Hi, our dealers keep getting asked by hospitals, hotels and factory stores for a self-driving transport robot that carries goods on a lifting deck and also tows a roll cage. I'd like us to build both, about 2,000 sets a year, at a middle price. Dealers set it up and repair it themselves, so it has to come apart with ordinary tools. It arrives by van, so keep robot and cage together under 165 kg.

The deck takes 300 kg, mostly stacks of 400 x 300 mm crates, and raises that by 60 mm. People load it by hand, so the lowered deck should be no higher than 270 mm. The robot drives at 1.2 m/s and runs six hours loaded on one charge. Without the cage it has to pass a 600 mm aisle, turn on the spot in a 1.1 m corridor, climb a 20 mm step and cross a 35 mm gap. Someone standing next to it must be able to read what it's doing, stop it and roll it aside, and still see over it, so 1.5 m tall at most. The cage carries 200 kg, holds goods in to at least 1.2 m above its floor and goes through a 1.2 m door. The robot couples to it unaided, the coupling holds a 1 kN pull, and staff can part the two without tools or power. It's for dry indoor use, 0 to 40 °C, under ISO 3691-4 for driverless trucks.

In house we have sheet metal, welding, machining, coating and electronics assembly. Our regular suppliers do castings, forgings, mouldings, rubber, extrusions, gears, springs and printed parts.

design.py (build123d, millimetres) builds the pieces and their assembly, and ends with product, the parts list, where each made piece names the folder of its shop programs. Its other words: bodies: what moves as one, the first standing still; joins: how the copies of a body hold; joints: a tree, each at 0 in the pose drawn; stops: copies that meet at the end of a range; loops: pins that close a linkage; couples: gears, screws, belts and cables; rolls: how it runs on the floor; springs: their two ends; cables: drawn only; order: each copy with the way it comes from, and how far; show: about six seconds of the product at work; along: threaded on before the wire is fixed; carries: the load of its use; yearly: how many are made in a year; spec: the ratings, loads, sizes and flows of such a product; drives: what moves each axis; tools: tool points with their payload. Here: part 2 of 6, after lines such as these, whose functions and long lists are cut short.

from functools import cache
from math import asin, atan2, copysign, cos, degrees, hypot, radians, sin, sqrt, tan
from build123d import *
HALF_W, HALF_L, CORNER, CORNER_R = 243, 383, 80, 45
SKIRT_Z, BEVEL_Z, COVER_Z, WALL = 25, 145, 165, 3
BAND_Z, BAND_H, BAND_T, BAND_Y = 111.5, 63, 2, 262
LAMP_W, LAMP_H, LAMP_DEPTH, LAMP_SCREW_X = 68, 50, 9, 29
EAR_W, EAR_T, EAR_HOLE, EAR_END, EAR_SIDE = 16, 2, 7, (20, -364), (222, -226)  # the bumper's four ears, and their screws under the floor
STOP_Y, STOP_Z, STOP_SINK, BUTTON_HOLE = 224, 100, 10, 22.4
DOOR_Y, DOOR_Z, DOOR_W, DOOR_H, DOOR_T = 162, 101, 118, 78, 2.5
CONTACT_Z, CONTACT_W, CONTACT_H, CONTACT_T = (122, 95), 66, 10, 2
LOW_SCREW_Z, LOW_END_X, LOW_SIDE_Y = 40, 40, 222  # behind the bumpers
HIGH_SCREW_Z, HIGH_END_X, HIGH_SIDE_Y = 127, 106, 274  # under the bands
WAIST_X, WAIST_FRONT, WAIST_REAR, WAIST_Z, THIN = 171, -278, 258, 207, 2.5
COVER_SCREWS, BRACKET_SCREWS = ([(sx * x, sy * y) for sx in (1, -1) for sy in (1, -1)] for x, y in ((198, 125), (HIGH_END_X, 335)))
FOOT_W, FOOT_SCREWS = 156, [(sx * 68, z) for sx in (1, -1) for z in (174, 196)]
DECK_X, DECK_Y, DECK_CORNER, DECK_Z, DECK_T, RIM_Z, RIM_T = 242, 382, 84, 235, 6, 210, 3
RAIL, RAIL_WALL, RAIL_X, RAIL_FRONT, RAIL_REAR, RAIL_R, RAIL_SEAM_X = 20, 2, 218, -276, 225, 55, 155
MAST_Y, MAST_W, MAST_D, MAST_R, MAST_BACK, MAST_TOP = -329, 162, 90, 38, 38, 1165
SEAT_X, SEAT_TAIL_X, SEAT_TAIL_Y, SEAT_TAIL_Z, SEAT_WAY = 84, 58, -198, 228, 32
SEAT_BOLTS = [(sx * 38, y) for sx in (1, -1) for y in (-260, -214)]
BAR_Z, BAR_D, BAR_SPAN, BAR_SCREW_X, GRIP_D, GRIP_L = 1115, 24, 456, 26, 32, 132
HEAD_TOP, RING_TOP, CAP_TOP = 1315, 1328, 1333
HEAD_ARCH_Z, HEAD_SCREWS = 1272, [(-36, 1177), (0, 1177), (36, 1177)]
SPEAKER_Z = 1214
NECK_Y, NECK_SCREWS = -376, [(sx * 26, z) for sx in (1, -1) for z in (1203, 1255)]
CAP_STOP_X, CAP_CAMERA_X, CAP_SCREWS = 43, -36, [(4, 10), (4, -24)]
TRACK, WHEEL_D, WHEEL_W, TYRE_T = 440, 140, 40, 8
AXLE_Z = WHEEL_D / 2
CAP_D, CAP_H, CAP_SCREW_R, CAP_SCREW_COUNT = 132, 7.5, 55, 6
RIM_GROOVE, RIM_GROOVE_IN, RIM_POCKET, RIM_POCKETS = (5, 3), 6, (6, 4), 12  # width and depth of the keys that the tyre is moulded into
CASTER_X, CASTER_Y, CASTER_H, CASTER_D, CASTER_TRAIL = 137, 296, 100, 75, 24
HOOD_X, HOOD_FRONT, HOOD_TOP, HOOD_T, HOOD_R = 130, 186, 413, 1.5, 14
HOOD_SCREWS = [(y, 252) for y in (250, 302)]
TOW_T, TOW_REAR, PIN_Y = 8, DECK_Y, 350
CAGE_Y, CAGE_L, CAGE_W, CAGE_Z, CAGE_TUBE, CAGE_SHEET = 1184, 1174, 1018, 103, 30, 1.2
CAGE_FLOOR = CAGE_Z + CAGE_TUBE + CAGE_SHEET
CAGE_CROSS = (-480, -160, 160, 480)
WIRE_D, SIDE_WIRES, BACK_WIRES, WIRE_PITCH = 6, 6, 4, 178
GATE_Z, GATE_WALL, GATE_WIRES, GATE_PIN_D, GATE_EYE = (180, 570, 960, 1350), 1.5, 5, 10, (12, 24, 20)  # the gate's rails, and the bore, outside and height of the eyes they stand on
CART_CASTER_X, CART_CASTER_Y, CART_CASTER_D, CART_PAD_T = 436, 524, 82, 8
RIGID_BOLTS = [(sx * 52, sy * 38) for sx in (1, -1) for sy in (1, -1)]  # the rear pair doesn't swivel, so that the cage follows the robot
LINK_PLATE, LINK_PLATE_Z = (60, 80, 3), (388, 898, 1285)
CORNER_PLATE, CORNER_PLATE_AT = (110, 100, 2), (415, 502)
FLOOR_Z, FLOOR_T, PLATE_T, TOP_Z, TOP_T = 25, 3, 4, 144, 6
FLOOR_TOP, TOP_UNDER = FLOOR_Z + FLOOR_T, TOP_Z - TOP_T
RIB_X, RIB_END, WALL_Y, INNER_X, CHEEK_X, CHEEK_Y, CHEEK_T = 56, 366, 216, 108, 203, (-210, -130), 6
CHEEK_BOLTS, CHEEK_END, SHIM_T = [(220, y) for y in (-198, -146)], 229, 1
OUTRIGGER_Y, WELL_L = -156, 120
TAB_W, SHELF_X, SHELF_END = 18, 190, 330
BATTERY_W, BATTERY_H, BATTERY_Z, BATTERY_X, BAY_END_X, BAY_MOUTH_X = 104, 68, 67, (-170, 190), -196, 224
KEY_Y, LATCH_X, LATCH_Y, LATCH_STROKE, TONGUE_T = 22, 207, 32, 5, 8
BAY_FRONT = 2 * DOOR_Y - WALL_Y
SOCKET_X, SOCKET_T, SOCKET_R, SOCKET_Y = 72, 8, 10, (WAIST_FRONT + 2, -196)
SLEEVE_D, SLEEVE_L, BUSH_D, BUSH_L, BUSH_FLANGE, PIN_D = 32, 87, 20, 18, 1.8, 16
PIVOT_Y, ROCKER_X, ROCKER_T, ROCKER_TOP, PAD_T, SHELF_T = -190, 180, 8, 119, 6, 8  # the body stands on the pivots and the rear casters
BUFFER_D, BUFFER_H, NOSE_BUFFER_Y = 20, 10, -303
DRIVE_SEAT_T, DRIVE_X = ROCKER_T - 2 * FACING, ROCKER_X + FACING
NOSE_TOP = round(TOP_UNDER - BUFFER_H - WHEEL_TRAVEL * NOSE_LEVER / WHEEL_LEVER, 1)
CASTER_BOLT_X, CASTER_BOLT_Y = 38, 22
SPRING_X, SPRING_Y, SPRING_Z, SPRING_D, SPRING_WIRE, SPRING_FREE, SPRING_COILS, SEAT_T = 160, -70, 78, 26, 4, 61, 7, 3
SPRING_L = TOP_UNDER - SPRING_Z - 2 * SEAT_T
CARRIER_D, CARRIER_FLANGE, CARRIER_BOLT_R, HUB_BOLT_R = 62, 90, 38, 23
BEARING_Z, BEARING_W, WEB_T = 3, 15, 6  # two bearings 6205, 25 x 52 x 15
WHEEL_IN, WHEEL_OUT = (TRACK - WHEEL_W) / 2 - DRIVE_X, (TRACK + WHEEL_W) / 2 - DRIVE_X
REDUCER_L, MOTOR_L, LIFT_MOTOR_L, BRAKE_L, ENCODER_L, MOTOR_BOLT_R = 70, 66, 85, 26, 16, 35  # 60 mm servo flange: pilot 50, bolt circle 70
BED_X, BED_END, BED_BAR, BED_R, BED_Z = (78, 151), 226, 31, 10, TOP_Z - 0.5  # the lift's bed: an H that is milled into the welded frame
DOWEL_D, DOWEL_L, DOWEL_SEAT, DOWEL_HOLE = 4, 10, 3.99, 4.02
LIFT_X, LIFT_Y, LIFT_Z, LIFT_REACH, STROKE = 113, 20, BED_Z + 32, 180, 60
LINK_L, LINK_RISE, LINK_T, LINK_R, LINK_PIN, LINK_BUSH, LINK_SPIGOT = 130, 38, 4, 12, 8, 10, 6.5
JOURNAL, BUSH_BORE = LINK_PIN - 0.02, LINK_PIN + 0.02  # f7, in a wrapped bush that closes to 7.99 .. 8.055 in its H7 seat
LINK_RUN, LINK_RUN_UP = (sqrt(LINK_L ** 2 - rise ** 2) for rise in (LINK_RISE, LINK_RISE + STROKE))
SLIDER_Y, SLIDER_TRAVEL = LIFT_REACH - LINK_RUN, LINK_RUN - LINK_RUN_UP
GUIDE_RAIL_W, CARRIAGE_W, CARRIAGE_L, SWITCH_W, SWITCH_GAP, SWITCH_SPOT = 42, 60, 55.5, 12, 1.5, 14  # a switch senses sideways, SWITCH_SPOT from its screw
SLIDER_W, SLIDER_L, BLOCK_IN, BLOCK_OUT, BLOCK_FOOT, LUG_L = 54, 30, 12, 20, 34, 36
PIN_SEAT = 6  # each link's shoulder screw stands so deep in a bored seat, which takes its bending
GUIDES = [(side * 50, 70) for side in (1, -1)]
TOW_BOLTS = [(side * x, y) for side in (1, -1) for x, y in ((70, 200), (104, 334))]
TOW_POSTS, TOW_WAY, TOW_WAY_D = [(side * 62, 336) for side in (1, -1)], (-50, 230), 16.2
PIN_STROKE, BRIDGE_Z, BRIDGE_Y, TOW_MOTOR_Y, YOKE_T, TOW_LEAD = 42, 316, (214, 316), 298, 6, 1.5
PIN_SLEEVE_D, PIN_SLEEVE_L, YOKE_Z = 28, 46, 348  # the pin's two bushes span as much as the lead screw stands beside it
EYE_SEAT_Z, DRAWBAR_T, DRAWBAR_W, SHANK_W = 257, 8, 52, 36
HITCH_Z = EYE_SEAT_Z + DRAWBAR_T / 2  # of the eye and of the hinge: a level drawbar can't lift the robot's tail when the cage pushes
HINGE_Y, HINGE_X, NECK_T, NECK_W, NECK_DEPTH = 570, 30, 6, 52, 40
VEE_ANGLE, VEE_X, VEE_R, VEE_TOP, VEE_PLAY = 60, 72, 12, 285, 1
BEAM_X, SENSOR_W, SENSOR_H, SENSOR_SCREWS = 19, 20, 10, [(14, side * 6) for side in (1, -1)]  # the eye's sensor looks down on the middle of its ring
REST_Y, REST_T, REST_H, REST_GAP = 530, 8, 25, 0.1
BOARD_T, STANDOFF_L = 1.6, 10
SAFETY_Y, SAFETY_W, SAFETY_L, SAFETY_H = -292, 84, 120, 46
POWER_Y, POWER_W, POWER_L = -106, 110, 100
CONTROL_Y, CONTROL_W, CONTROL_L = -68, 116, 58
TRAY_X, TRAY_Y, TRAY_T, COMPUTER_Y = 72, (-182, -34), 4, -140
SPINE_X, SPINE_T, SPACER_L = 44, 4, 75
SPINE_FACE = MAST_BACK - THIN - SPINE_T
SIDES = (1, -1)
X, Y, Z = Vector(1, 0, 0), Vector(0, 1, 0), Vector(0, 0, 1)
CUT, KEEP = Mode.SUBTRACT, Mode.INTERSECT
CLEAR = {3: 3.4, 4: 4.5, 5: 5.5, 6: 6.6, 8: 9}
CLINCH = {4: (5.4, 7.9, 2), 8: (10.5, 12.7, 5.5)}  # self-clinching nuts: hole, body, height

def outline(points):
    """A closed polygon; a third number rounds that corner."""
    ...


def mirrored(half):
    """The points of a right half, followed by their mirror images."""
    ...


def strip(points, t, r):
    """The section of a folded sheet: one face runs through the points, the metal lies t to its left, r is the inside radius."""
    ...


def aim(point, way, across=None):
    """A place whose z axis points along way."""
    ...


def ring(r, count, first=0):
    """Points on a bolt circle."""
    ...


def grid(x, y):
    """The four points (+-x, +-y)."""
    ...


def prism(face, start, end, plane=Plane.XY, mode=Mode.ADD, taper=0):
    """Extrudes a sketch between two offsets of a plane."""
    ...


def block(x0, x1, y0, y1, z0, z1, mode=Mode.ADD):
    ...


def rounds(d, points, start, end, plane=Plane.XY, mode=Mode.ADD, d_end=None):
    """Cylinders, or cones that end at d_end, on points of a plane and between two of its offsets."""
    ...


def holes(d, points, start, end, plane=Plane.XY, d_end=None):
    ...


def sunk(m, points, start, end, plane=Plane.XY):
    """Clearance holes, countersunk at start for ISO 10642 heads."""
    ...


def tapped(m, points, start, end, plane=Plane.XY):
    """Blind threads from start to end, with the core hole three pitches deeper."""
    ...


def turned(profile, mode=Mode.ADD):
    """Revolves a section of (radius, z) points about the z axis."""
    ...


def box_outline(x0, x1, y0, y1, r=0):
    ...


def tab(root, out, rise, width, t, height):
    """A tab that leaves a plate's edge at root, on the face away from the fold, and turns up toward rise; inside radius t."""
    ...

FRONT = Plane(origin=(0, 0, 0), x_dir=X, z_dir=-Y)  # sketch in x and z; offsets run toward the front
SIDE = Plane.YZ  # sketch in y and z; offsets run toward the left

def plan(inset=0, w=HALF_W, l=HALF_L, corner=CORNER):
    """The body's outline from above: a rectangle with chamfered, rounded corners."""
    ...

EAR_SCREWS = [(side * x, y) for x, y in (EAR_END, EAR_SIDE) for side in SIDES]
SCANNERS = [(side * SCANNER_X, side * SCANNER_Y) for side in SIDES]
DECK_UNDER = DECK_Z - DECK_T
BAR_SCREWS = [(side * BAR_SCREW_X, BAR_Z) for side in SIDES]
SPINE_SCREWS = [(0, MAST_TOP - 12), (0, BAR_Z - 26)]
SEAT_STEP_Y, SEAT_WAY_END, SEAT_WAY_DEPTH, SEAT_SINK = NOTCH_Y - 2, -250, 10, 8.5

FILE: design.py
@cache
def make_gate_eye():
    """Welded to a front leg; drawn like the pin that drops into it."""
    bore, d, high = GATE_EYE
    with BuildPart() as part:
        turned([(bore / 2, -RAIL / 2 - high), (d / 2, -RAIL / 2 - high), (d / 2, -RAIL / 2), (bore / 2, -RAIL / 2)])
    return part.part


@cache
def make_gate_wire():
    with BuildPart() as part:
        rounds(WIRE_D, [(0, 0)], 0, GATE_Z[-1] - GATE_Z[0] + RAIL)
    return part.part


@cache
def make_hoop_link():
    """Ties a side hoop's rear leg to the back hoop."""
    with BuildPart() as part:
        with BuildSketch():
            RectangleRounded(*LINK_PLATE[:2], 4)
        extrude(amount=LINK_PLATE[2])
    return part.part


@cache
def make_corner_plate():
    """Doubles the floor over a rear wheel; plug-welded through its four holes."""
    w, l, t = CORNER_PLATE
    with BuildPart() as part:
        with BuildSketch():
            RectangleRounded(w, l, 8)
            with GridLocations(w - 30, l - 30, 2, 2):
                Circle(5, mode=CUT)
        extrude(amount=t)
    return part.part


# ---------------------------------------------------------------- welded frame

def both_sides(points):
    return [(side * x, y) for side in SIDES for x, y in points]


def on_floor(places, points):
    """Where points of a unit lie in plan, for each place of that unit."""
    return [tuple((at * Pos(*p)).position)[:2] for at in places for p in points]


CORNERS = [Location((sx * LIFT_X, LIFT_Y, LIFT_Z), (0, 0, turn)) for turn in (180, 0) for sx in SIDES]  # y runs out along each lead screw
GEARBOXES = [Location((side * LIFT_X, LIFT_Y, LIFT_Z), (0, 0, 90 - side * 90)) for side in SIDES]
LIFT_AT = Pos(0, LIFT_Y, LIFT_Z)
RAIL_HOLES, FOOT_HOLES = both_sides([(11.5, y) for y in (37, 77, 117)]), [(side * 21, LIFT_REACH - 26) for side in SIDES]
GEARBOX_DOWELS, REDUCER_DOWELS = [(-52, 0), (29, 0)], both_sides([(42, 0)])
GEARBOX_HOLES, REDUCER_HOLES = ([(x, side * y) for x, _ in dowels for side in SIDES] for dowels, y in ((GEARBOX_DOWELS, 15), (REDUCER_DOWELS, 24)))
SCANNERS_AT = [Location((x, y, TOP_Z), (0, 0, turn)) for (x, y), turn in zip(SCANNERS, (-45, 135))]
EYE_AT, LIFT_DRIVER_AT = Pos(0, 0, TOP_Z), Pos(50, 168, TOP_Z)
# The edge of the rear right carriage leaves one switch half a millimetre before the deck is down, and reaches the other as much before it is up.
LIMITS_AT = [Pos(CARRIAGE_W / 2 + SWITCH_GAP + SWITCH_W / 2 - LIFT_X, round(LIFT_Y + SLIDER_Y + CARRIAGE_L / 2 + at - SWITCH_SPOT, 1), TOP_Z) for at in (0.5, SLIDER_TRAVEL - 0.5)]
SCANNER_HOLES, EYE_HOLES, LIFT_DRIVER_HOLES = both_sides([(36, 0)]), both_sides([(30, -333)]), [(0, side * 52) for side in SIDES]
TRAY_SCREWS = both_sides([(TRAY_X - 6, TRAY_Y[0] + 8), (TRAY_X - 6, TRAY_Y[1] - 8)])
BUFFERS = both_sides([(ROCKER_X + ROCKER_T / 2, 0), (ROCKER_X + ROCKER_T / 2, NOSE_BUFFER_Y)])
DRIVERS_AT = [Location((side * 116, 74, FLOOR_TOP)) for side in SIDES]
BUS_AT, FUSE_AT, SAFETY_AT = Pos(0, 75, FLOOR_TOP), Location((-28, 268, FLOOR_TOP), (0, 0, 90)), Pos(0, SAFETY_Y, FLOOR_TOP)
CONTACTORS_AT = [Location((x, y, FLOOR_TOP), (0, 0, 90)) for x, y in ((22, 256), (22, 318), (-24, 330))]  # two in the drive rail, one in the charge rail
SAFETY_HOLES = [(0, side * (SAFETY_L / 2 - 10)) for side in SIDES]
DRIVER_HOLES, BUS_HOLES, FUSE_HOLES, CONTACTOR_HOLES = (both_sides([(x, 0)]) for x in (36, 24, 20, 16))
FLOOR_SCREWS = on_floor(DRIVERS_AT, DRIVER_HOLES) + on_floor([BUS_AT], BUS_HOLES) + on_floor([FUSE_AT], FUSE_HOLES) + on_floor(CONTACTORS_AT, CONTACTOR_HOLES) + on_floor([SAFETY_AT], SAFETY_HOLES)
EAR_NUTS = [(end * x, end * y) for end in SIDES for x, y in EAR_SCREWS]
POWER_HOLES, CONTROL_HOLES = grid(POWER_W / 2 - 5, POWER_L / 2 - 5), grid(CONTROL_W / 2 - 5, CONTROL_L / 2 - 5)
STRAP_AT, RAM_WAY_D = (0, 130), 30
LAMP_WAYS, STOP_WAYS = grid(208, 286), [(side * 194, -side * (STOP_Y + 4)) for side in SIDES]
LIFT_WAYS, SLOT_Y, NOSE_SLOT_Y, SLOT_L, SLOT_W = [(49, 96), (66, 96)], -24, -300, 108, 12
CLAMP_HOLES = both_sides([(220, 240)])  # with the cheeks' bolt holes they hold the frame on the mill
OUTRIGGER_L = ROCKER_X - INNER_X - PLATE_T - 3
CASTER_BOLTS = grid(CASTER_BOLT_X, CASTER_BOLT_Y)


@cache
def make_floor_plate():
    w, l, nose, wide = HALF_W - WALL - 2 * FLOOR_T - 1, HALF_L - WALL - 2 * FLOOR_T - 1, RIB_X + 8, WALL_Y + 9
    ear = EAR_SIDE[1] - EAR_W / 2
    quarter = [(nose, -l, 4), (nose, -wide, 3), (CHEEK_X, -wide, 3), (CHEEK_X + 9, ear, 3), (w, ear, 2), (w, -84, 4), (172, -84, 4), (172, -48, 4), (92, -48, 6)]
    with BuildPart() as part:
        prism(outline(mirrored(quarter + [(x, -y, r) for x, y, r in reversed(quarter)])), FLOOR_Z, FLOOR_TOP)
        for x, y in grid(LOW_END_X, l + 1):  # tabs for the skirt panels
            tab((x, y, FLOOR_Z), Y * copysign(1, y), Z, TAB_W, FLOOR_T, LOW_SCREW_Z - FLOOR_Z + 7)
        for x, y in grid(w + 1, LOW_SIDE_Y):
            tab((x, y, FLOOR_Z), X * copysign(1, x), Z, TAB_W, FLOOR_T, LOW_SCREW_Z - FLOOR_Z + 7)
        holes(CLINCH[4][0], both_sides([(LOW_END_X, LOW_SCREW_Z)]), -HALF_L, HALF_L, FRONT)
        holes(CLINCH[4][0], both_sides([(LOW_SIDE_Y, LOW_SCREW_Z)]), -HALF_W, HALF_W, SIDE)
        holes(CLEAR[4], FLOOR_SCREWS, FLOOR_Z, FLOOR_TOP)
        holes(CLEAR[6], both_sides(CHEEK_BOLTS), FLOOR_Z, FLOOR_TOP)
        holes(4.2, [(x, POWER_Y + y) for x, y in POWER_HOLES], FLOOR_Z, FLOOR_TOP)
        holes(CLINCH[4][0], [STRAP_AT, *EAR_NUTS], FLOOR_Z, FLOOR_TOP)
        holes(RAM_WAY_D, GUIDES, FLOOR_Z, FLOOR_TOP)  # the guides' lower bushes are pressed in through these
    return part.part


PANEL_INSET, TAB_FOOT = WALL + BAND_T, HIGH_SCREW_Z - 7
WINDOWS = [(0, 295, 92, 110), (-20, 162, 96, 88), *[(x, y, 50, 76) for x, y in grid(103, 266)], *[(x, y, 60, 64) for x, y in both_sides([(186, 174)])]]


@cache
def make_top_plate():
    """The lift's bed is milled, and its dowel holes are reamed, in one clamping of the welded frame."""
    (inner, outer), near, far = BED_X, LIFT_Y - BED_END, LIFT_Y + BED_END
    bed = [(inner, LIFT_Y - BED_BAR), (inner, near, BED_R), (outer, near, BED_R), (outer, far, BED_R), (inner, far, BED_R), (inner, LIFT_Y + BED_BAR)]
    with BuildPart() as part:
        with BuildSketch(Plane.XY.offset(TOP_UNDER)):
            add(plan(PANEL_INSET + 2 * PLATE_T))
            with Locations(*grid(HALF_W - PANEL_INSET - 2 * PLATE_T, HIGH_SIDE_Y)):  # ears for the panel tabs
                Rectangle(2 * PLATE_T, TAB_W + 6)
            with Locations(*both_sides([(226, 0)])):  # wheel wells
                RectangleRounded(60, WELL_L, 12, mode=CUT)
            with Locations((0, POWER_Y)):  # hatch over the power board
                RectangleRounded(POWER_W + 8, POWER_L + 24, 6, mode=CUT)
            with Locations((0, SLOT_Y), (0, NOSE_SLOT_Y)):  # cable slots
                SlotOverall(SLOT_L, SLOT_W, mode=CUT)
            with Locations(*LAMP_WAYS, *STOP_WAYS, *LIFT_WAYS):
                Circle(6, mode=CUT)
            for x, y, w, l in WINDOWS:
                with Locations((x, y)):
                    RectangleRounded(w, l, 10, mode=CUT)
        extrude(amount=TOP_T)
        prism(outline(mirrored(bed)), BED_Z, TOP_Z, mode=CUT)
        holes(DOWEL_SEAT, RAIL_DOWELS + FOOT_DOWELS, TOP_UNDER, TOP_Z)
        holes(SLEEVE_D + 0.2, GUIDES, TOP_UNDER, TOP_Z)
        holes(CLEAR[6], both_sides(CHEEK_BOLTS) + CLAMP_HOLES, TOP_UNDER, TOP_Z)
        holes(CLEAR[5], both_sides([(SPRING_X, SPRING_Y)]), TOP_UNDER, TOP_Z)
        holes(6, BUFFERS + on_floor(CORNERS, FOOT_HOLES), TOP_UNDER, TOP_Z)
        holes(5, on_floor(GEARBOXES, GEARBOX_HOLES) + on_floor([LIFT_AT], REDUCER_HOLES), TOP_UNDER, TOP_Z)
        small = on_floor(CORNERS, RAIL_HOLES) + on_floor(SCANNERS_AT, SCANNER_HOLES) + on_floor([LIFT_DRIVER_AT], LIFT_DRIVER_HOLES) + on_floor(LIMITS_AT, [(0, 0)])
        holes(4, small + COVER_SCREWS + BRACKET_SCREWS + TRAY_SCREWS + EYE_HOLES, TOP_UNDER, TOP_Z)
    return part.part


@cache
def make_panel_tab():
    """Welded to the top plate's edge; takes a side panel's upper screw, which the end panel's lamp cover hides."""
    with BuildPart() as part:
        prism(box_outline(-TAB_W / 2, TAB_W / 2, TAB_FOOT, TOP_Z - 1, 2), 0, PLATE_T)
        holes(4, [(0, HIGH_SCREW_Z)], 0, PLATE_T)
    return part.part


@cache
def make_panel_bracket():
    """Stays on an end panel, and slides under the top cover: two cover screws free the panel with its bands and lamps."""
    face, screw, top = PANEL_INSET - HALF_L, -BRACKET_SCREWS[0][1], TOP_Z + PLATE_T
    with BuildPart() as part:
        prism(strip([(screw + 9, top), (face, top), (face, TAB_FOOT)], PLATE_T, PLATE_T), -TAB_W / 2, TAB_W / 2, SIDE)
        holes(4, [(0, HIGH_SCREW_Z)], -face, -face - PLATE_T, FRONT)
        holes(CLEAR[4], [(0, screw)], TOP_Z, top)
    return part.part


@cache
def make_inner_wall():
    """Carries the rocker's pin, and bridges the drive."""
    with BuildPart() as part:
        with BuildSketch():
            add(outline([(-WALL_Y, FLOOR_TOP), (-52, FLOOR_TOP), (-52, 116, 12), (BAY_FRONT - PLATE_T, 116), (BAY_FRONT - PLATE_T, TOP_UNDER), (-WALL_Y, TOP_UNDER)]))
            with Locations((PIVOT_Y, AXLE_Z)):
                Circle(PIN_D / 2, mode=CUT)
        extrude(amount=PLATE_T)
    return part.part


@cache
def make_outrigger():
    """A web behind the rocker's hub, as the bulkhead is before it: they carry floor and top plate out to the cheek."""
    with BuildPart() as part:
        prism(box_outline(0, OUTRIGGER_L, FLOOR_TOP, TOP_UNDER), 0, PLATE_T)
    return part.part


@cache
def make_bulkhead():
    x = INNER_X + PLATE_T + OUTRIGGER_L
    with BuildPart() as part:
        with BuildSketch():
            add(box_outline(-x, x, FLOOR_TOP, TOP_UNDER))
            add(box_outline(-40, 40, 48, 120, 10), mode=CUT)
        extrude(amount=PLATE_T)
    return part.part


@cache
def make_battery_wall():
    with BuildPart() as part:
        with BuildSketch():
            add(box_outline(BAY_END_X, 228, FLOOR_TOP, TOP_UNDER))
            add(box_outline(-48, 48, 34, 58, 6), mode=CUT)  # cable way under the battery
            for x in (-128, 0, 128):
                add(box_outline(x - 42, x + 42, 78, 124, 10), mode=CUT)
        extrude(amount=PLATE_T)
    return part.part


@cache
def make_nose_rib():
    with BuildPart() as part:
        with BuildSketch():
            add(box_outline(WALL_Y + PLATE_T, RIB_END, FLOOR_TOP, TOP_UNDER))
            add(box_outline(WALL_Y + 28, RIB_END - 20, 44, 84, 10), mode=CUT)
        extrude(amount=PLATE_T)
    return part.part


@cache
def make_caster_shelf():
    with BuildPart() as part:
        prism(outline([(RIB_X + PLATE_T, WALL_Y + PLATE_T), (SHELF_X, WALL_Y + PLATE_T), (SHELF_X, SHELF_END, 12), (RIB_X + PLATE_T, SHELF_END)]), -SHELF_T / 2, SHELF_T / 2)
        holes(8, [(CASTER_X + x, CASTER_Y + y) for x, y in CASTER_BOLTS], -SHELF_T, SHELF_T)
    return part.part


@cache
def make_shelf_rib():
    with BuildPart() as part:
        prism(box_outline(WALL_Y + PLATE_T, SHELF_END - 6, CASTER_H + SHELF_T, TOP_UNDER), 0, PLATE_T)
    return part.part


PLUG_Z, PLUG_SCREWS = BATTERY_Z + BATTERY_H / 2, [(DOOR_Y + side * 24, BATTERY_Z + BATTERY_H / 2) for side in SIDES]


@cache
def make_battery_tray():
    """The battery slides on it; its turned-up end carries the socket, and a hole at its mouth takes the latch's pin."""
    with BuildPart() as part:
        prism(strip([(BAY_END_X, 124), (BAY_END_X, BATTERY_Z - FLOOR_T), (BAY_MOUTH_X, BATTERY_Z - FLOOR_T)], FLOOR_T, FLOOR_T), -BAY_FRONT, -WALL_Y, FRONT)
        prism(box_outline(DOOR_Y - 14, DOOR_Y + 14, PLUG_Z - 7, PLUG_Z + 7, 4), BAY_END_X, BAY_END_X + FLOOR_T, SIDE, CUT)
        holes(CLEAR[4], PLUG_SCREWS, BAY_END_X, BAY_END_X + FLOOR_T, SIDE)
        holes(6.5, [(LATCH_X, DOOR_Y + LATCH_Y)], BATTERY_Z - FLOOR_T, BATTERY_Z)
    return part.part


@cache
def make_mast_socket():
    """An arch on the top plate; the head's harness rises through its notch."""
    with BuildPart() as part:
        prism(strip([(SOCKET_X, TOP_Z), (SOCKET_X, RIM_Z), (-SOCKET_X, RIM_Z), (-SOCKET_X, TOP_Z)], SOCKET_T, SOCKET_R), -SOCKET_Y[0], -SOCKET_Y[1], FRONT)
        prism(box_outline(-SEAT_WAY / 2, SEAT_WAY / 2, -300, SEAT_WAY_END + SEAT_WAY / 2, 8), RIM_Z - SOCKET_T, RIM_Z, mode=CUT)
        holes(8, SEAT_BOLTS, RIM_Z - SOCKET_T, RIM_Z)
        tapped(4, FOOT_SCREWS, -SOCKET_Y[0], -SOCKET_Y[0] - 8, FRONT)
    return part.part


def sleeve(d, length):
    """Takes a flanged bush at each end."""
    r, bore = d / 2, BUSH_D / 2
    with BuildPart() as part:
        turned([(bore + 0.5, 0), (r - 0.5, 0), (r, 0.5), (r, length - 0.5), (r - 0.5, length), (bore + 0.5, length), (bore, length - 0.5), (bore, 0.5)])
    return part.part


@cache
def make_sleeve():
    """A rocker's hub, or a guide post of the deck."""
    return sleeve(SLEEVE_D, SLEEVE_L)


@cache
def make_flanged_bush():
    r, bore = (BUSH_D + 0.06) / 2, PIN_D / 2  # pressing closes the bore by about 0.05
    with BuildPart() as part:
        turned([(bore + 0.4, BUSH_FLANGE), (14, BUSH_FLANGE), (14, 0), (r, 0), (r, 0.8 - BUSH_L), (r - 0.4, -BUSH_L), (bore + 0.4, -BUSH_L), (bore, 0.4 - BUSH_L), (bore, BUSH_FLANGE - 0.4)])
    return part.part


@cache
def make_pivot_cheek():
    """Bolted between floor and top plate once the rocker is in; holds the pin's outer end."""
    foot, top = FLOOR_TOP + SHIM_T, TOP_UNDER - SHIM_T
    with BuildPart() as part:
        prism(strip([(CHEEK_END, top), (CHEEK_X, top), (CHEEK_X, foot), (CHEEK_END, foot)], CHEEK_T, CHEEK_T), -CHEEK_Y[0], -CHEEK_Y[1], FRONT)
        holes(PIN_D, [(PIVOT_Y, z) for z in (AXLE_Z, FLOOR_TOP + TOP_UNDER - AXLE_Z)], CHEEK_X, CHEEK_X + CHEEK_T, SIDE)  # the upper one serves on the other side
        holes(6, CHEEK_BOLTS, FLOOR_TOP, TOP_UNDER)
    return part.part


@cache
def make_cheek_shim():
    """Above and below each cheek; chosen from 0.3 to 2 thick, to fill the welded frame and line up the pin's two holes."""
    with BuildPart() as part:
        prism(box_outline(CHEEK_X + CHEEK_T, CHEEK_END, *CHEEK_Y, 2), 0, SHIM_T)
        holes(CLEAR[6], CHEEK_BOLTS, 0, SHIM_T)
    return part.part


CLIP = {16: (12, 23, 1.3)}  # DIN 6799 clips by shaft: groove, outside, thickness


def pin(d, length, grooves=(), play=0.12):
    """A pin along z with chamfered ends; a clip's groove starts at each of grooves."""
    r, groove, wide = (d - play) / 2, CLIP.get(d, (0,))[0] / 2, CLIP.get(d, (0, 0, 0))[2] + 0.2
    steps = [p for z in grooves for p in ((r, z), (groove, z), (groove, z + wide), (r, z + wide))]
    turned([(0, 0), (r - 0.8, 0), (r, 0.8), *steps, (r, length - 0.8), (r - 0.8, length), (0, length)])


PIVOT_L, PIN_END = CHEEK_X + CHEEK_T - INNER_X + 10, 5


@cache
def make_pivot_pin():
    with BuildPart() as part:
        pin(PIN_D, PIVOT_L, (PIN_END - 1.6, PIVOT_L - PIN_END + 0.1))
    return part.part


# ---------------------------------------------------------------- rockers and wheels

PAD_HALF, FACED_Y = 33, CARRIER_FLANGE / 2 + 2
CARRIER_BOLTS, HUB_BOLTS, MOTOR_BOLTS, CAP_BOLTS = ring(CARRIER_BOLT_R, 4), ring(HUB_BOLT_R, 4, 45), ring(MOTOR_BOLT_R, 4, 45), ring(CAP_SCREW_R, CAP_SCREW_COUNT, 30)


@cache
def rocker_blank():
    nose, low, reach = CASTER_H + SHELF_T, AXLE_Z - CARRIER_FLANGE / 2, CARRIER_FLANGE / 2 + 3
    with BuildPart() as part:
        with BuildSketch():
            add(outline([(-322, nose), (PAD_HALF - CASTER_Y, nose), (PAD_HALF - CASTER_Y, 80, 6), (PIVOT_Y - 10, 43, 30), (-84, 38, 60), (-25, low, 60), (reach, low, 40), (reach, ROCKER_TOP, 24),
                         (NOSE_BUFFER_Y + 20, ROCKER_TOP, 8), (NOSE_BUFFER_Y + 12, NOSE_TOP, 8), (-322, NOSE_TOP, 6)]))
            with Locations((PIVOT_Y, AXLE_Z)):
                Circle(SLEEVE_D / 2 + 0.1, mode=CUT)
            with Locations((0, AXLE_Z)):
                Circle(CARRIER_D / 2, mode=CUT)
        extrude(amount=ROCKER_T / 2, both=True)
        holes(CLEAR[6], [(y, AXLE_Z + z) for y, z in CARRIER_BOLTS], -ROCKER_T, ROCKER_T)
    return part.part


@cache
def make_rocker_plate():
    """Joins the drive wheel to the front caster, so that the wheel's load rises with the payload."""
    with BuildPart() as part:
        add(rocker_blank())
        for side in SIDES:
            block(-FACED_Y, 2 * FACED_Y, 0, TOP_Z, side * DRIVE_SEAT_T / 2, side * ROCKER_T, CUT)
    return part.part


@cache
def make_caster_pad():
    """Welded under the rocker's nose; its gusset carries the caster's twist back into the deep part of the rocker."""
    inner, x, y = ROCKER_X - CASTER_X, ROCKER_X + ROCKER_T - CASTER_X + 3, PAD_HALF
    with BuildPart() as part:
        prism(outline([(-x, -y, 12), (x, -y, 12), (x, y), (inner, y), (inner, y + 38), (inner - 16, y + 38, 8), (-20, y, 12), (-x, y, 12)]), -SHELF_T / 2, SHELF_T / 2)
        holes(8, CASTER_BOLTS, -SHELF_T, SHELF_T)
    return part.part


@cache
def make_spring_pad():
    with BuildPart() as part:
        prism(outline([(-16, -16, 8), (ROCKER_X - SPRING_X, -16), (ROCKER_X - SPRING_X, 16), (-16, 16, 8)]), -PAD_T, 0)
        holes(CLEAR[5], [(0, 0)], -PAD_T, 0)
    return part.part


@cache
def make_spring_seat():
    r, spigot = SPRING_D / 2 + 1, SPRING_D / 2 - SPRING_WIRE - 0.75
    with BuildPart() as part:
        turned([(2.5, 0), (r, 0), (r, SEAT_T), (spigot, SEAT_T), (spigot, 9), (spigot - 1.5, 11), (2.5, 11)])
    return part.part


@cache
def make_rocker_spring():
    with BuildPart() as part:
        rounds(SPRING_D, [(0, 0)], 0, SPRING_L)
        holes(SPRING_D - 2 * SPRING_WIRE, [(0, 0)], 0, SPRING_L)
    return part.part


# The drive's pieces are drawn about the axle: z points outward, from the inner face of the rocker's seat.
BEARING_END, SEAL_Z, SEAL_W = BEARING_Z + 2 * BEARING_W, 36, 7
WEB_Z, CORE_R = WHEEL_OUT - WEB_T, WHEEL_D / 2 - TYRE_T
SPIGOT_GAP, FLANGE_END = 0.4, 16  # the carrier's spigot ends short of the reducer, so that the screws clamp the rocker


@cache
def make_bearing_carrier():
    spigot, r, end = (CARRIER_D - 0.04) / 2, CARRIER_D / 2, SEAL_Z + SEAL_W
    with BuildPart() as part:
        turned([(26.6, SPIGOT_GAP), (spigot - 0.6, SPIGOT_GAP), (spigot, SPIGOT_GAP + 0.6), (spigot, DRIVE_SEAT_T), (CARRIER_FLANGE / 2, DRIVE_SEAT_T), (CARRIER_FLANGE / 2, FLANGE_END), (r, FLANGE_END), (r, end - 1), (r - 1, end),
                (24.1, end), (23.5, end - 1), (23.5, SEAL_Z), (22, SEAL_Z), (22, BEARING_END), (26, BEARING_END), (26, SPIGOT_GAP + 0.6)])
        holes(6, CARRIER_BOLTS, DRIVE_SEAT_T, FLANGE_END)
    return part.part


KEY_TO, AXLE_END, AXLE_RELIEF = 9.3, WEB_Z + 5, 36  # keyway to DIN 6885 for a 14 mm shaft


@cache
def make_axle():
    seat, pilot = 12.505, 14.98
    with BuildPart() as part:
        turned([(7.5, -1), (seat - 0.6, -1), (seat, -0.4), (seat, BEARING_Z - 1.5), (11.95, BEARING_Z - 1.5), (11.95, BEARING_Z), (seat, BEARING_Z), (seat, BEARING_END), (14.5, BEARING_END), (15, BEARING_END + 1.5),
                (15, WEB_Z - 7), (30, WEB_Z - 7), (30, WEB_Z), (pilot, WEB_Z), (pilot, AXLE_END - 0.8), (pilot - 0.8, AXLE_END), (10, AXLE_END), (10, AXLE_RELIEF), (7, AXLE_RELIEF), (7, -0.5)])
        block(0, KEY_TO, -2.5, 2.5, -1, AXLE_RELIEF, CUT)
        holes(6, HUB_BOLTS, WEB_Z - 7, WEB_Z)
    return part.part


@cache
def rim_keys():
    """Where the tyre reaches into its core: two grooves hold it sideways, and a ring of drilled pockets takes the torque."""
    (wide, deep), (d, depth) = RIM_GROOVE, RIM_POCKET
    with BuildPart() as pocket:
        turned([(0, -depth - 0.3 * d), (d / 2, -depth), (d / 2, 1), (0, 1)])
    with BuildPart() as part:
        for z in (WHEEL_IN + RIM_GROOVE_IN, WHEEL_OUT - RIM_GROOVE_IN - wide):
            turned([(CORE_R - deep, z), (CORE_R + 1, z), (CORE_R + 1, z + wide), (CORE_R - deep, z + wide)])
        with Locations(*[aim((x, y, (WHEEL_IN + WHEEL_OUT) / 2), (x, y, 0), Z) for x, y in ring(CORE_R, RIM_POCKETS)]):
            add(pocket.part)
    return part.part


@cache
def make_wheel_core():
    with BuildPart() as part:
        turned([(15.5, WEB_Z), (49, WEB_Z, 3), (51, WHEEL_IN), (CORE_R, WHEEL_IN), (CORE_R, WHEEL_OUT), (15, WHEEL_OUT), (15, WEB_Z + 0.5)])
        add(rim_keys(), mode=CUT)
        holes(CLEAR[6], HUB_BOLTS, WEB_Z, WHEEL_OUT)
        tapped(3, CAP_BOLTS, WHEEL_OUT, WHEEL_OUT - 8)
    return part.part

@cache
def make_tyre():
    """Polyurethane of about 90 Shore A, moulded over the core and into its keys; crowned a little."""
    r = WHEEL_D / 2
    with BuildPart() as part:
        turned([(CORE_R, WHEEL_IN), (r - 0.5, WHEEL_IN, 3), (r, (WHEEL_IN + WHEEL_OUT) / 2), (r - 0.5, WHEEL_OUT, 3), (CORE_R, WHEEL_OUT)])
        add(rim_keys())
    return part.part


@cache
def make_wheel_cap():
    r, z = CAP_D / 2, WHEEL_OUT
    with BuildPart() as part:
        turned([(0, z + CAP_H), (42, z + CAP_H), (r - 0.2, z + 3.2, 1), (r, z), (r - 2.2, z), (r - 2.4, z + 1.3), (41.8, z + CAP_H - 2.2), (0, z + CAP_H - 2.2)])
        rounds(9.6, CAP_BOLTS, z, z + 4, d_end=10)
        holes(6.4, CAP_BOLTS, z + 2, z + CAP_H, d_end=6.8)
        holes(CLEAR[3], CAP_BOLTS, z, z + 2)
    return part.part


# ---------------------------------------------------------------- lift: four straight-line linkages, each pushed by a lead screw

LINK_ANGLE = degrees(asin(LINK_RISE / LINK_L))
LINK_GAP = 1.3  # a bush's flange and 0.4 of play
LONG_X = SLIDER_W / 2 + LINK_GAP  # inner faces of the long and the short links
BLOCK_X = LONG_X + LINK_T
SHORT_X = BLOCK_X + LINK_GAP
PLATE_Z, CARRIAGE_Z, SLIDER_TOP, BLOCK_TOP, FOOT_T = BED_Z - LIFT_Z, BED_Z - LIFT_Z + 16, 20, 20, 10
# Each rail and each pivot block is pushed sideways against two dowels; the gearboxes and the reducer stand on two each.
RAIL_DOWELS, BLOCK_DOWELS = (both_sides([(LIFT_X + x + DOWEL_D / 2, LIFT_Y + side * y) for side in SIDES for y in ys]) for x, ys in ((GUIDE_RAIL_W / 2, (37, 117)), (BLOCK_X, (152, 190))))
FOOT_DOWELS = BLOCK_DOWELS + on_floor(GEARBOXES, GEARBOX_DOWELS) + on_floor([LIFT_AT], REDUCER_DOWELS)
CARRIAGE_HOLES, NUT_HOLES = grid(22.5, 10), [(side * 15, side * 9) for side in SIDES]  # wide miniature carriage, size 15: 45 x 20
NUT_D, THRUST_D, THRUST_W, LUG_TOP = 24, 32, 15.9, DECK_UNDER - LIFT_Z - LINK_RISE
THRUST_SEAT = THRUST_D - 0.03  # P7
RETAINER_T, RETAINER_SCREWS = 3, [(side * 22, side * 11) for side in SIDES]
TRIM_T = 0.5  # of the shim behind each thrust bearing: chosen from 0.2 to 0.9 to level that corner of the deck
BLOCK_SECTION = [(-BLOCK_FOOT, PLATE_Z), (BLOCK_OUT, PLATE_Z), (BLOCK_OUT, BLOCK_TOP), (-BLOCK_IN, BLOCK_TOP), (-BLOCK_IN, PLATE_Z + FOOT_T), (-BLOCK_FOOT, PLATE_Z + FOOT_T)]


def pin_seats(half):
    for side in SIDES:
        holes(LINK_PIN, [(0, 0)], side * half, side * (half - PIN_SEAT), SIDE)


@cache
def make_slider():
    with BuildPart() as part:
        block(-SLIDER_W / 2, SLIDER_W / 2, -SLIDER_L / 2, SLIDER_L / 2, CARRIAGE_Z, SLIDER_TOP)
        holes(NUT_D, [(0, 0)], -SLIDER_L, SLIDER_L, FRONT)
        holes(NUT_D + 1, [(0, 0)], SLIDER_L / 2, SLIDER_L / 2 - 0.5, FRONT, NUT_D)
        holes(6, [(0, 0)], -SLIDER_W, SLIDER_W, SIDE)
        pin_seats(SLIDER_W / 2)
        holes(CLEAR[4], CARRIAGE_HOLES, CARRIAGE_Z, SLIDER_TOP)
        tapped(4, NUT_HOLES, SLIDER_L / 2, SLIDER_L / 2 - 8, FRONT)
    return part.part


@cache
def make_pivot_block():
    """Holds the lead screw's thrust bearing and the short links, so that the screw alone carries their push."""
    x, y = BLOCK_X, BLOCK_OUT
    with BuildPart() as part:
        prism(outline(BLOCK_SECTION), -x, x, SIDE)
        holes(25, [(0, 0)], -y, y, FRONT)
        holes(THRUST_SEAT, [(0, 0)], -y, THRUST_W - y, FRONT)
        holes(THRUST_D + 1, [(0, 0)], -y, 0.5 - y, FRONT, THRUST_SEAT)
        holes(6, [(0, 0)], -x, x, SIDE)
        pin_seats(x)
        tapped(5, RETAINER_SCREWS, -y, 10 - y, FRONT)
        holes(CLEAR[6], [(hx, hy - LIFT_REACH) for hx, hy in FOOT_HOLES], PLATE_Z, PLATE_Z + FOOT_T)
    return part.part


@cache
def make_bearing_retainer():
    """Holds the thrust bearing in its seat when a tow load lifts that corner of the deck."""
    with BuildPart() as part:
        prism(box_outline(-29, 29, -18, 18, 4), 0, RETAINER_T)
        holes(25, [(0, 0)], 0, RETAINER_T)
        holes(CLEAR[5], RETAINER_SCREWS, 0, RETAINER_T)
    return part.part


STOP_L = round(LINK_RUN_UP - SLIDER_L / 2 - BLOCK_IN, 1)


@cache
def make_lift_stop():
    """A tube round the lead screw, bonded into the pivot block; the slider meets it at full lift. z = 0 is the block's face."""
    with BuildPart() as part:
        turned([(9, -6), (11.95, -6), (12.45, -5.5), (12.45, 0), (14, 0), (14, STOP_L - 0.5), (13.5, STOP_L), (9, STOP_L)])
    return part.part


@cache
def make_deck_lug():
    with BuildPart() as part:
        block(-SLIDER_W / 2, SLIDER_W / 2, -LUG_L / 2, LUG_L / 2, LUG_TOP - 25, LUG_TOP)
        pin_seats(SLIDER_W / 2)
        for side in SIDES:
            tapped(6, [(0, 0)], side * (SLIDER_W / 2 - PIN_SEAT), side * (SLIDER_W / 2 - PIN_SEAT - 10), SIDE)
        tapped(6, [(0, side * 10) for side in SIDES], LUG_TOP, LUG_TOP - 12)
    return part.part


@cache
def make_long_link():
    """A fork, folded from one plate; y runs from the slider's pin to the deck's."""
    x, top, web = LONG_X + LINK_T, LINK_R + 2 * LINK_T, (LINK_L / 2 - 25, LINK_L / 2 + 25)
    with BuildPart() as part:
        for side in SIDES:
            prism(box_outline(-LINK_R, LINK_L + LINK_R, -LINK_R, LINK_R, LINK_R), side * LONG_X, side * x, SIDE)
        prism(strip([(x, 0), (x, top), (-x, top), (-x, 0)], LINK_T, LINK_T), -web[0], -web[1], FRONT)
        holes(LINK_BUSH, [(k * LINK_L / 2, 0) for k in range(3)], -x, x, SIDE)
    return part.part


@cache
def make_short_link():
    with BuildPart() as part:
        prism(box_outline(-LINK_R, LINK_L / 2 + LINK_R, -LINK_R, LINK_R, LINK_R), 0, LINK_T)
        holes(LINK_BUSH, [(0, 0)], 0, LINK_T)
        holes(LINK_SPIGOT, [(LINK_L / 2, 0)], 0, LINK_T)
    return part.part


LINK_PIN_END, SPIGOT_D = SHORT_X + LINK_T + 1, LINK_SPIGOT + 0.03


@cache
def make_link_pin():
    """The long link's bushes run on its middle; the short links are pressed on its ends, up to the shoulders, which set the side play."""
    half = [(0, LINK_PIN_END), (SPIGOT_D / 2 - 0.5, LINK_PIN_END), (SPIGOT_D / 2, LINK_PIN_END - 0.8), (SPIGOT_D / 2, SHORT_X), (JOURNAL / 2 - 0.2, SHORT_X), (JOURNAL / 2, SHORT_X - 0.8)]
    with BuildPart() as part:
        turned([(r, -z) for r, z in half] + half[::-1])
    return part.part


SHAFT_L, SHAFT_AF = 2 * (LIFT_X - 15), 14


def hexagon(af):
    return outline(ring(af / sqrt(3), 6))


@cache
def make_cross_shaft():
    with BuildPart() as part:
        prism(hexagon(SHAFT_AF), -SHAFT_L / 2, SHAFT_L / 2)
    return part.part


POST_Z = DECK_UNDER - BUSH_FLANGE - SLEEVE_L
ROD_L = round(DECK_UNDER - POST_Z + BUSH_FLANGE + STROKE) + 2  # still through the lower bush at full lift


@cache
def make_guide_rod():
    with BuildPart() as part:
        pin(PIN_D, ROD_L, play=0.45)  # the play takes up the spacing of the welded sleeves
        tapped(6, [(0, 0)], ROD_L, ROD_L - 12)
    return part.part


# ---------------------------------------------------------------- tow latch and drawbar

TOW_X, TOW_TOP = HOOD_X - HOOD_T, DECK_Z + TOW_T
PIN_SLEEVE_AT, PILLAR_Y = Pos(0, PIN_Y, YOKE_Z - BUSH_FLANGE - PIN_SLEEVE_L), (TOW_MOTOR_Y + PIN_Y) / 2
# The eye's sensor sees all that is nearer than 43: the eye at 37 on its seat and at 4 at the top of its slide, pulled or swung, but not the empty seat at 53.
SENSOR_AT = Pos(BEAM_X, PIN_Y, BRIDGE_Z - PLATE_T)
TOW_MOTOR_HOLES, TOW_NUT_HOLES = both_sides([(15.5, 0)]), both_sides([(8, 0)])
BRIDGE_WAY = (TOW_WAY[0], 270)
YOKE_X, SWITCH_RISE, PIN_TIP = 14, (30, 70), DECK_Z + 3
TOW_SWITCHES = [Pos(side * (YOKE_X + SWITCH_GAP + SWITCH_W / 2), PILLAR_Y, BRIDGE_Z + rise) for side, rise in zip((-1, 1), SWITCH_RISE)]  # beside the yoke, down and up


@cache
def make_tow_base():
    with BuildPart() as part:
        prism(outline(mirrored([(TOW_X - 0.3, HOOD_FRONT + HOOD_T + 0.5, 3), (TOW_X - 0.3, TOW_REAR, 12)])), 0, TOW_T)
        holes(CLEAR[8], TOW_BOLTS, 0, TOW_T)
        holes(6, TOW_POSTS, 0, TOW_T)
        holes(25, [(0, PIN_Y)], 0, TOW_T)
        holes(26, [TOW_WAY], 0, TOW_T)  # lifts off over the deck's socket
    return part.part


@cache
def make_tow_bridge():
    """Stands on the base; carries the latch motor, and on its tongue the pin's sleeve and the eye's sensor."""
    under = BRIDGE_Z - PLATE_T
    with BuildPart() as part:
        prism(strip([(TOW_X, TOW_TOP), (TOW_X, BRIDGE_Z), (-TOW_X, BRIDGE_Z), (-TOW_X, TOW_TOP)], PLATE_T, PLATE_T), -BRIDGE_Y[0], -BRIDGE_Y[1], FRONT)
        prism(outline(mirrored([(80, BRIDGE_Y[1] - 1), (80, PIN_Y + 2, 10), (24, PIN_Y + 22, 10)])), under, BRIDGE_Z)
        holes(PIN_SLEEVE_D + 0.2, [(0, PIN_Y)], under, BRIDGE_Z)
        holes(CLEAR[6], TOW_POSTS, under, BRIDGE_Z)
        holes(12.5, [(0, TOW_MOTOR_Y)], under, BRIDGE_Z)
        holes(12, [BRIDGE_WAY], under, BRIDGE_Z)
        holes(CLEAR[3], [(x, TOW_MOTOR_Y) for x, y in TOW_MOTOR_HOLES] + on_floor([SENSOR_AT], SENSOR_SCREWS), under, BRIDGE_Z)
        holes(6, [(0, PILLAR_Y)], under, BRIDGE_Z)
        holes(4, on_floor(TOW_SWITCHES, [(0, 0)]), under, BRIDGE_Z)
        holes(4, HOOD_SCREWS, -HOOD_X, HOOD_X, SIDE)
    return part.part


@cache
def make_pin_sleeve():
    """Guides the tow pin; the room between its bushes is packed with grease."""
    return sleeve(PIN_SLEEVE_D, PIN_SLEEVE_L)


POST_L = BRIDGE_Z - PLATE_T - TOW_TOP


@cache
def make_tow_post():
    with BuildPart() as part:
        rounds(20, [(0, 0)], 0, POST_L)
        holes(8, [(0, 0)], 0, POST_L)
    return part.part


VEE_APEX = PIN_Y - (DRAWBAR_W / 2 + VEE_PLAY) / sin(radians(VEE_ANGLE))
SEAT_CONE, SEAT_TOP = 5, EYE_SEAT_Z - 3.5  # the rest holds the eye clear of the seat; only a raised deck carries it


@cache
def make_eye_guide():
    """A vee on the base: it leads the drawbar's round nose under the pin and stops it there; its ends limit the swing to 65 degrees each way."""
    end = VEE_APEX + VEE_X / tan(radians(VEE_ANGLE))
    with BuildPart() as part:
        prism(strip([(VEE_X, end), (0, VEE_APEX), (-VEE_X, end)], PLATE_T, VEE_R), TOW_TOP, VEE_TOP)
    return part.part


@cache
def make_eye_seat():
    """Takes the pin's tip; its cone lifts an eye that comes in low, and lets it tilt."""
    high, spigot = SEAT_TOP - TOW_TOP, 12.53
    with BuildPart() as part:
        turned([(8.25, 0.5 - TOW_T), (spigot - 0.5, 0.5 - TOW_T), (spigot, 1.5 - TOW_T), (spigot, 0), (20, 0), (20, high - SEAT_CONE), (11, high), (9, high), (8.25, high - 0.75)])
    return part.part


TOW_PIN_L = YOKE_Z - PIN_TIP


@cache
def make_tow_pin():
    r = (PIN_D - 0.12) / 2
    with BuildPart() as part:
        turned([(0, 0), (r - 4, 0), (r, 7), (r, TOW_PIN_L - 0.5), (r - 0.5, TOW_PIN_L), (0, TOW_PIN_L)])
        tapped(6, [(0, 0)], TOW_PIN_L, TOW_PIN_L - 12)
    return part.part


@cache
def make_tow_yoke():
    with BuildPart() as part:
        prism(box_outline(-YOKE_X, YOKE_X, TOW_MOTOR_Y - YOKE_X, PIN_Y + YOKE_X, 12), 0, YOKE_T)
        holes(CLEAR[6], [(0, PIN_Y)], 0, YOKE_T)
        holes(8.2, [(0, PILLAR_Y)], 0, YOKE_T)
        holes(9, [(0, TOW_MOTOR_Y)], 0, YOKE_T)
        holes(3, [(x, TOW_MOTOR_Y) for x, y in TOW_NUT_HOLES], 0, YOKE_T)
    return part.part


KNUCKLE_D, KNUCKLE_WALL, HINGE_D, EYE_D = 17.2, 2.3, 12, 20


@cache
def make_drawbar():
    """A flat bar from the eye on the tow pin to the hinge on the cage's gooseneck; narrow behind the eye, to swing in the vee."""
    half, shank, end = DRAWBAR_W / 2, SHANK_W / 2, HINGE_Y - KNUCKLE_D / 2
    with BuildPart() as part:
        with BuildSketch(Plane.XY.offset(EYE_SEAT_Z)):
            add(outline(mirrored([(shank, PIN_Y), (shank, end - 70, 40), (half, end - 20, 40), (half, end)])))
            with Locations((0, PIN_Y)):
                Circle(half)
                Circle(EYE_D / 2, mode=CUT)
        extrude(amount=DRAWBAR_T, dir=Z)
    return part.part


KNUCKLE_L, HINGE_PIN_D, KNOB_D, KNOB_L = 2 * HINGE_X - 1, HINGE_D - 0.15, 25, 24
COTTER_Z, COTTER_D = 2 * (HINGE_X + NECK_T) + 2, 2.5


@cache
def make_knuckle():
    with BuildPart() as part:
        rounds(KNUCKLE_D, [(0, 0)], -KNUCKLE_L / 2, KNUCKLE_L / 2)
        holes(KNUCKLE_D - 2 * KNUCKLE_WALL, [(0, 0)], -KNUCKLE_L / 2, KNUCKLE_L / 2)
    return part.part


@cache
def hinge_pin_blank():
    r, knob, tip = HINGE_PIN_D / 2, KNOB_D / 2, COTTER_Z + 8
    with BuildPart() as part:
        turned([(0, -KNOB_L), (knob - 1.5, -KNOB_L), (knob, 1.5 - KNOB_L), (knob, 6 - KNOB_L), (8, 9 - KNOB_L), (8, 0), (r, 0), (r, tip - 4), (r - 2, tip), (0, tip)])
    return part.part


@cache
def make_hinge_pin():
    """The release by hand: with its R-clip off it is pulled out by its knob, which parts cage and robot without tool or power. z = 0 is its shoulder."""
    with BuildPart() as part:
        add(hinge_pin_blank())
        holes(3, [(0, COTTER_Z)], -HINGE_D, HINGE_D, FRONT)
    return part.part


REST_TOP = EYE_SEAT_Z - REST_GAP
CAGE_FRONT, NECK_END = CAGE_Y - CAGE_L / 2, CAGE_Y + CAGE_CROSS[1] + CAGE_TUBE / 2


@cache
def make_hitch_bracket():
    """One cheek of the gooseneck: it runs under three tubes of the cage's floor and rises in front of it to the eye's height."""
    front, low, top, chin = CAGE_FRONT - NECK_W, CAGE_Z - NECK_DEPTH, HITCH_Z + 18, REST_Y - REST_T
    with BuildPart() as part:
        with BuildSketch():
            add(outline([(front, low, 40), (CAGE_FRONT + 160, low, 100), (NECK_END, CAGE_Z - 15, 5), (NECK_END, CAGE_Z), (CAGE_FRONT, CAGE_Z), (CAGE_FRONT, CAGE_FLOOR, 100), (HINGE_Y + 18, top, 18),
                         (HINGE_Y - 12, top, 18), (chin, HITCH_Z, 6), (chin, REST_TOP - REST_H - 4, 10), (front, REST_TOP - 70, 40)]))
            with Locations((HINGE_Y, HITCH_Z)):
                Circle(HINGE_D / 2, mode=CUT)
        extrude(amount=NECK_T, dir=Z)
    return part.part


@cache
def make_drawbar_rest():
    """Between the bracket's cheeks: it keeps the eye of a parked cage at the height of the latch's seat."""
    with BuildPart() as part:
        Box(2 * HINGE_X, REST_T, REST_H)
    return part.part


@cache
def make_cart_pad():
    """Takes a swivel caster's stem in front, and a rigid caster's four screws behind."""
    with BuildPart() as part:
        with BuildSketch():
            RectangleRounded(120, 108, 8)
            Circle(6.5, mode=CUT)
        extrude(amount=-CART_PAD_T)
        holes(6, RIGID_BOLTS, 0, -CART_PAD_T)
    return part.part


# ---------------------------------------------------------------- small made pieces and boards

COMPUTER_HOLES = both_sides([(55, 0)])


@cache
def make_electronics_tray():
    """Lid of the hatch; carries the computer and the control board."""
    with BuildPart() as part:
        prism(box_outline(-TRAY_X, TRAY_X, *TRAY_Y, 5), 0, TRAY_T)
        holes(CLEAR[4], TRAY_SCREWS, 0, TRAY_T)
        holes(4, [(x, COMPUTER_Y) for x, y in COMPUTER_HOLES], 0, TRAY_T)
        holes(4.2, [(x, CONTROL_Y + y) for x, y in CONTROL_HOLES], 0, TRAY_T)
    return part.part


@cache
def make_head_spine():
    """Stands inside the mast's back; carries the head's shells, the screen's spacers and the light ring."""
    back = MAST_BACK - THIN
    with BuildPart() as part:
        prism(outline(mirrored([(SPINE_X, BAR_Z - 38, 4), (SPINE_X, HEAD_TOP - 2 * SPINE_T, 4)])), -back, -SPINE_FACE, FRONT)
        prism(strip([(back, HEAD_TOP - 10), (back, HEAD_TOP), (-33, HEAD_TOP)], SPINE_T, SPINE_T), -20, 24, SIDE)
        holes(CLEAR[3], CAP_SCREWS, HEAD_TOP - SPINE_T, HEAD_TOP)
        holes(4, SPINE_SCREWS + HEAD_SCREWS, -back, -SPINE_FACE, FRONT)
        sunk(4, NECK_SCREWS, -back, -SPINE_FACE, FRONT)
        holes(CLEAR[5], BAR_SCREWS, -back, -SPINE_FACE, FRONT)
        holes(38, [(0, SPEAKER_Z)], -back, -SPINE_FACE, FRONT)
    return part.part


BAR_SPACER_L = SPINE_FACE - BAR_D / 2


@cache
def make_bar_spacer():
    """Welded to the spine; the handlebar's screws clamp through it."""
    with BuildPart() as part:
        turned([(CLEAR[5] / 2, 0), (6, 0), (6, BAR_SPACER_L - 1), (5, BAR_SPACER_L), (CLEAR[5] / 2, BAR_SPACER_L)])
    return part.part


BLOCK_Y, CONTACT_SCREW_Y = (362, HALF_L - BAND_T - WALL), 368


@cache
def make_charge_contact():
    x = CONTACT_W / 2
    with BuildPart() as part:
        prism(strip([(x, BLOCK_Y[0]), (x, HALF_L), (-x, HALF_L), (-x, BLOCK_Y[0])], CONTACT_T, CONTACT_T), -CONTACT_H / 2, CONTACT_H / 2)
        holes(CLEAR[4], [(CONTACT_SCREW_Y, 0)], -x, x, SIDE)
    return part.part


@cache
def make_contact_block():
    """Behind the rear panel, between the contacts' legs."""
    x = CONTACT_W / 2 - CONTACT_T
    with BuildPart() as part:
        block(-x, x, *BLOCK_Y, CONTACT_Z[1] - 7, CONTACT_Z[0] + 7)
        for side in SIDES:
            tapped(4, [(CONTACT_SCREW_Y, z) for z in CONTACT_Z], side * x, side * (x - 10), SIDE)
    return part.part


CAM_Z, CAM_T = -2 * DOOR_T - 0.3, 3


@cache
def make_lock_cam():
    """Reaches behind the door's frame, above and below."""
    with BuildPart() as part:
        with BuildSketch():
            SlotOverall(DOOR_H + 2, 22, rotation=90)
            RectangleRounded(6.2, 6.2, 0.5, mode=CUT)
        extrude(amount=-CAM_T)
    return part.part


def board(face, screws, d=3.2):
    with BuildPart() as part:
        prism(face, 0, BOARD_T)
        holes(d, screws, 0, BOARD_T)
    return part.part


@cache
def make_power_board():
    return board(box_outline(-POWER_W / 2, POWER_W / 2, -POWER_L / 2, POWER_L / 2, 3), POWER_HOLES)


@cache
def make_control_board():
    return board(box_outline(-CONTROL_W / 2, CONTROL_W / 2, -CONTROL_L / 2, CONTROL_L / 2, 3), CONTROL_HOLES)


@cache
def make_lamp_board():
    return board(box_outline(-LAMP_W / 2, LAMP_W / 2, -LAMP_H / 2, LAMP_H / 2, 3), both_sides([(LAMP_SCREW_X, 0)]), 2.6)


RING_BOARD = (75, 36)
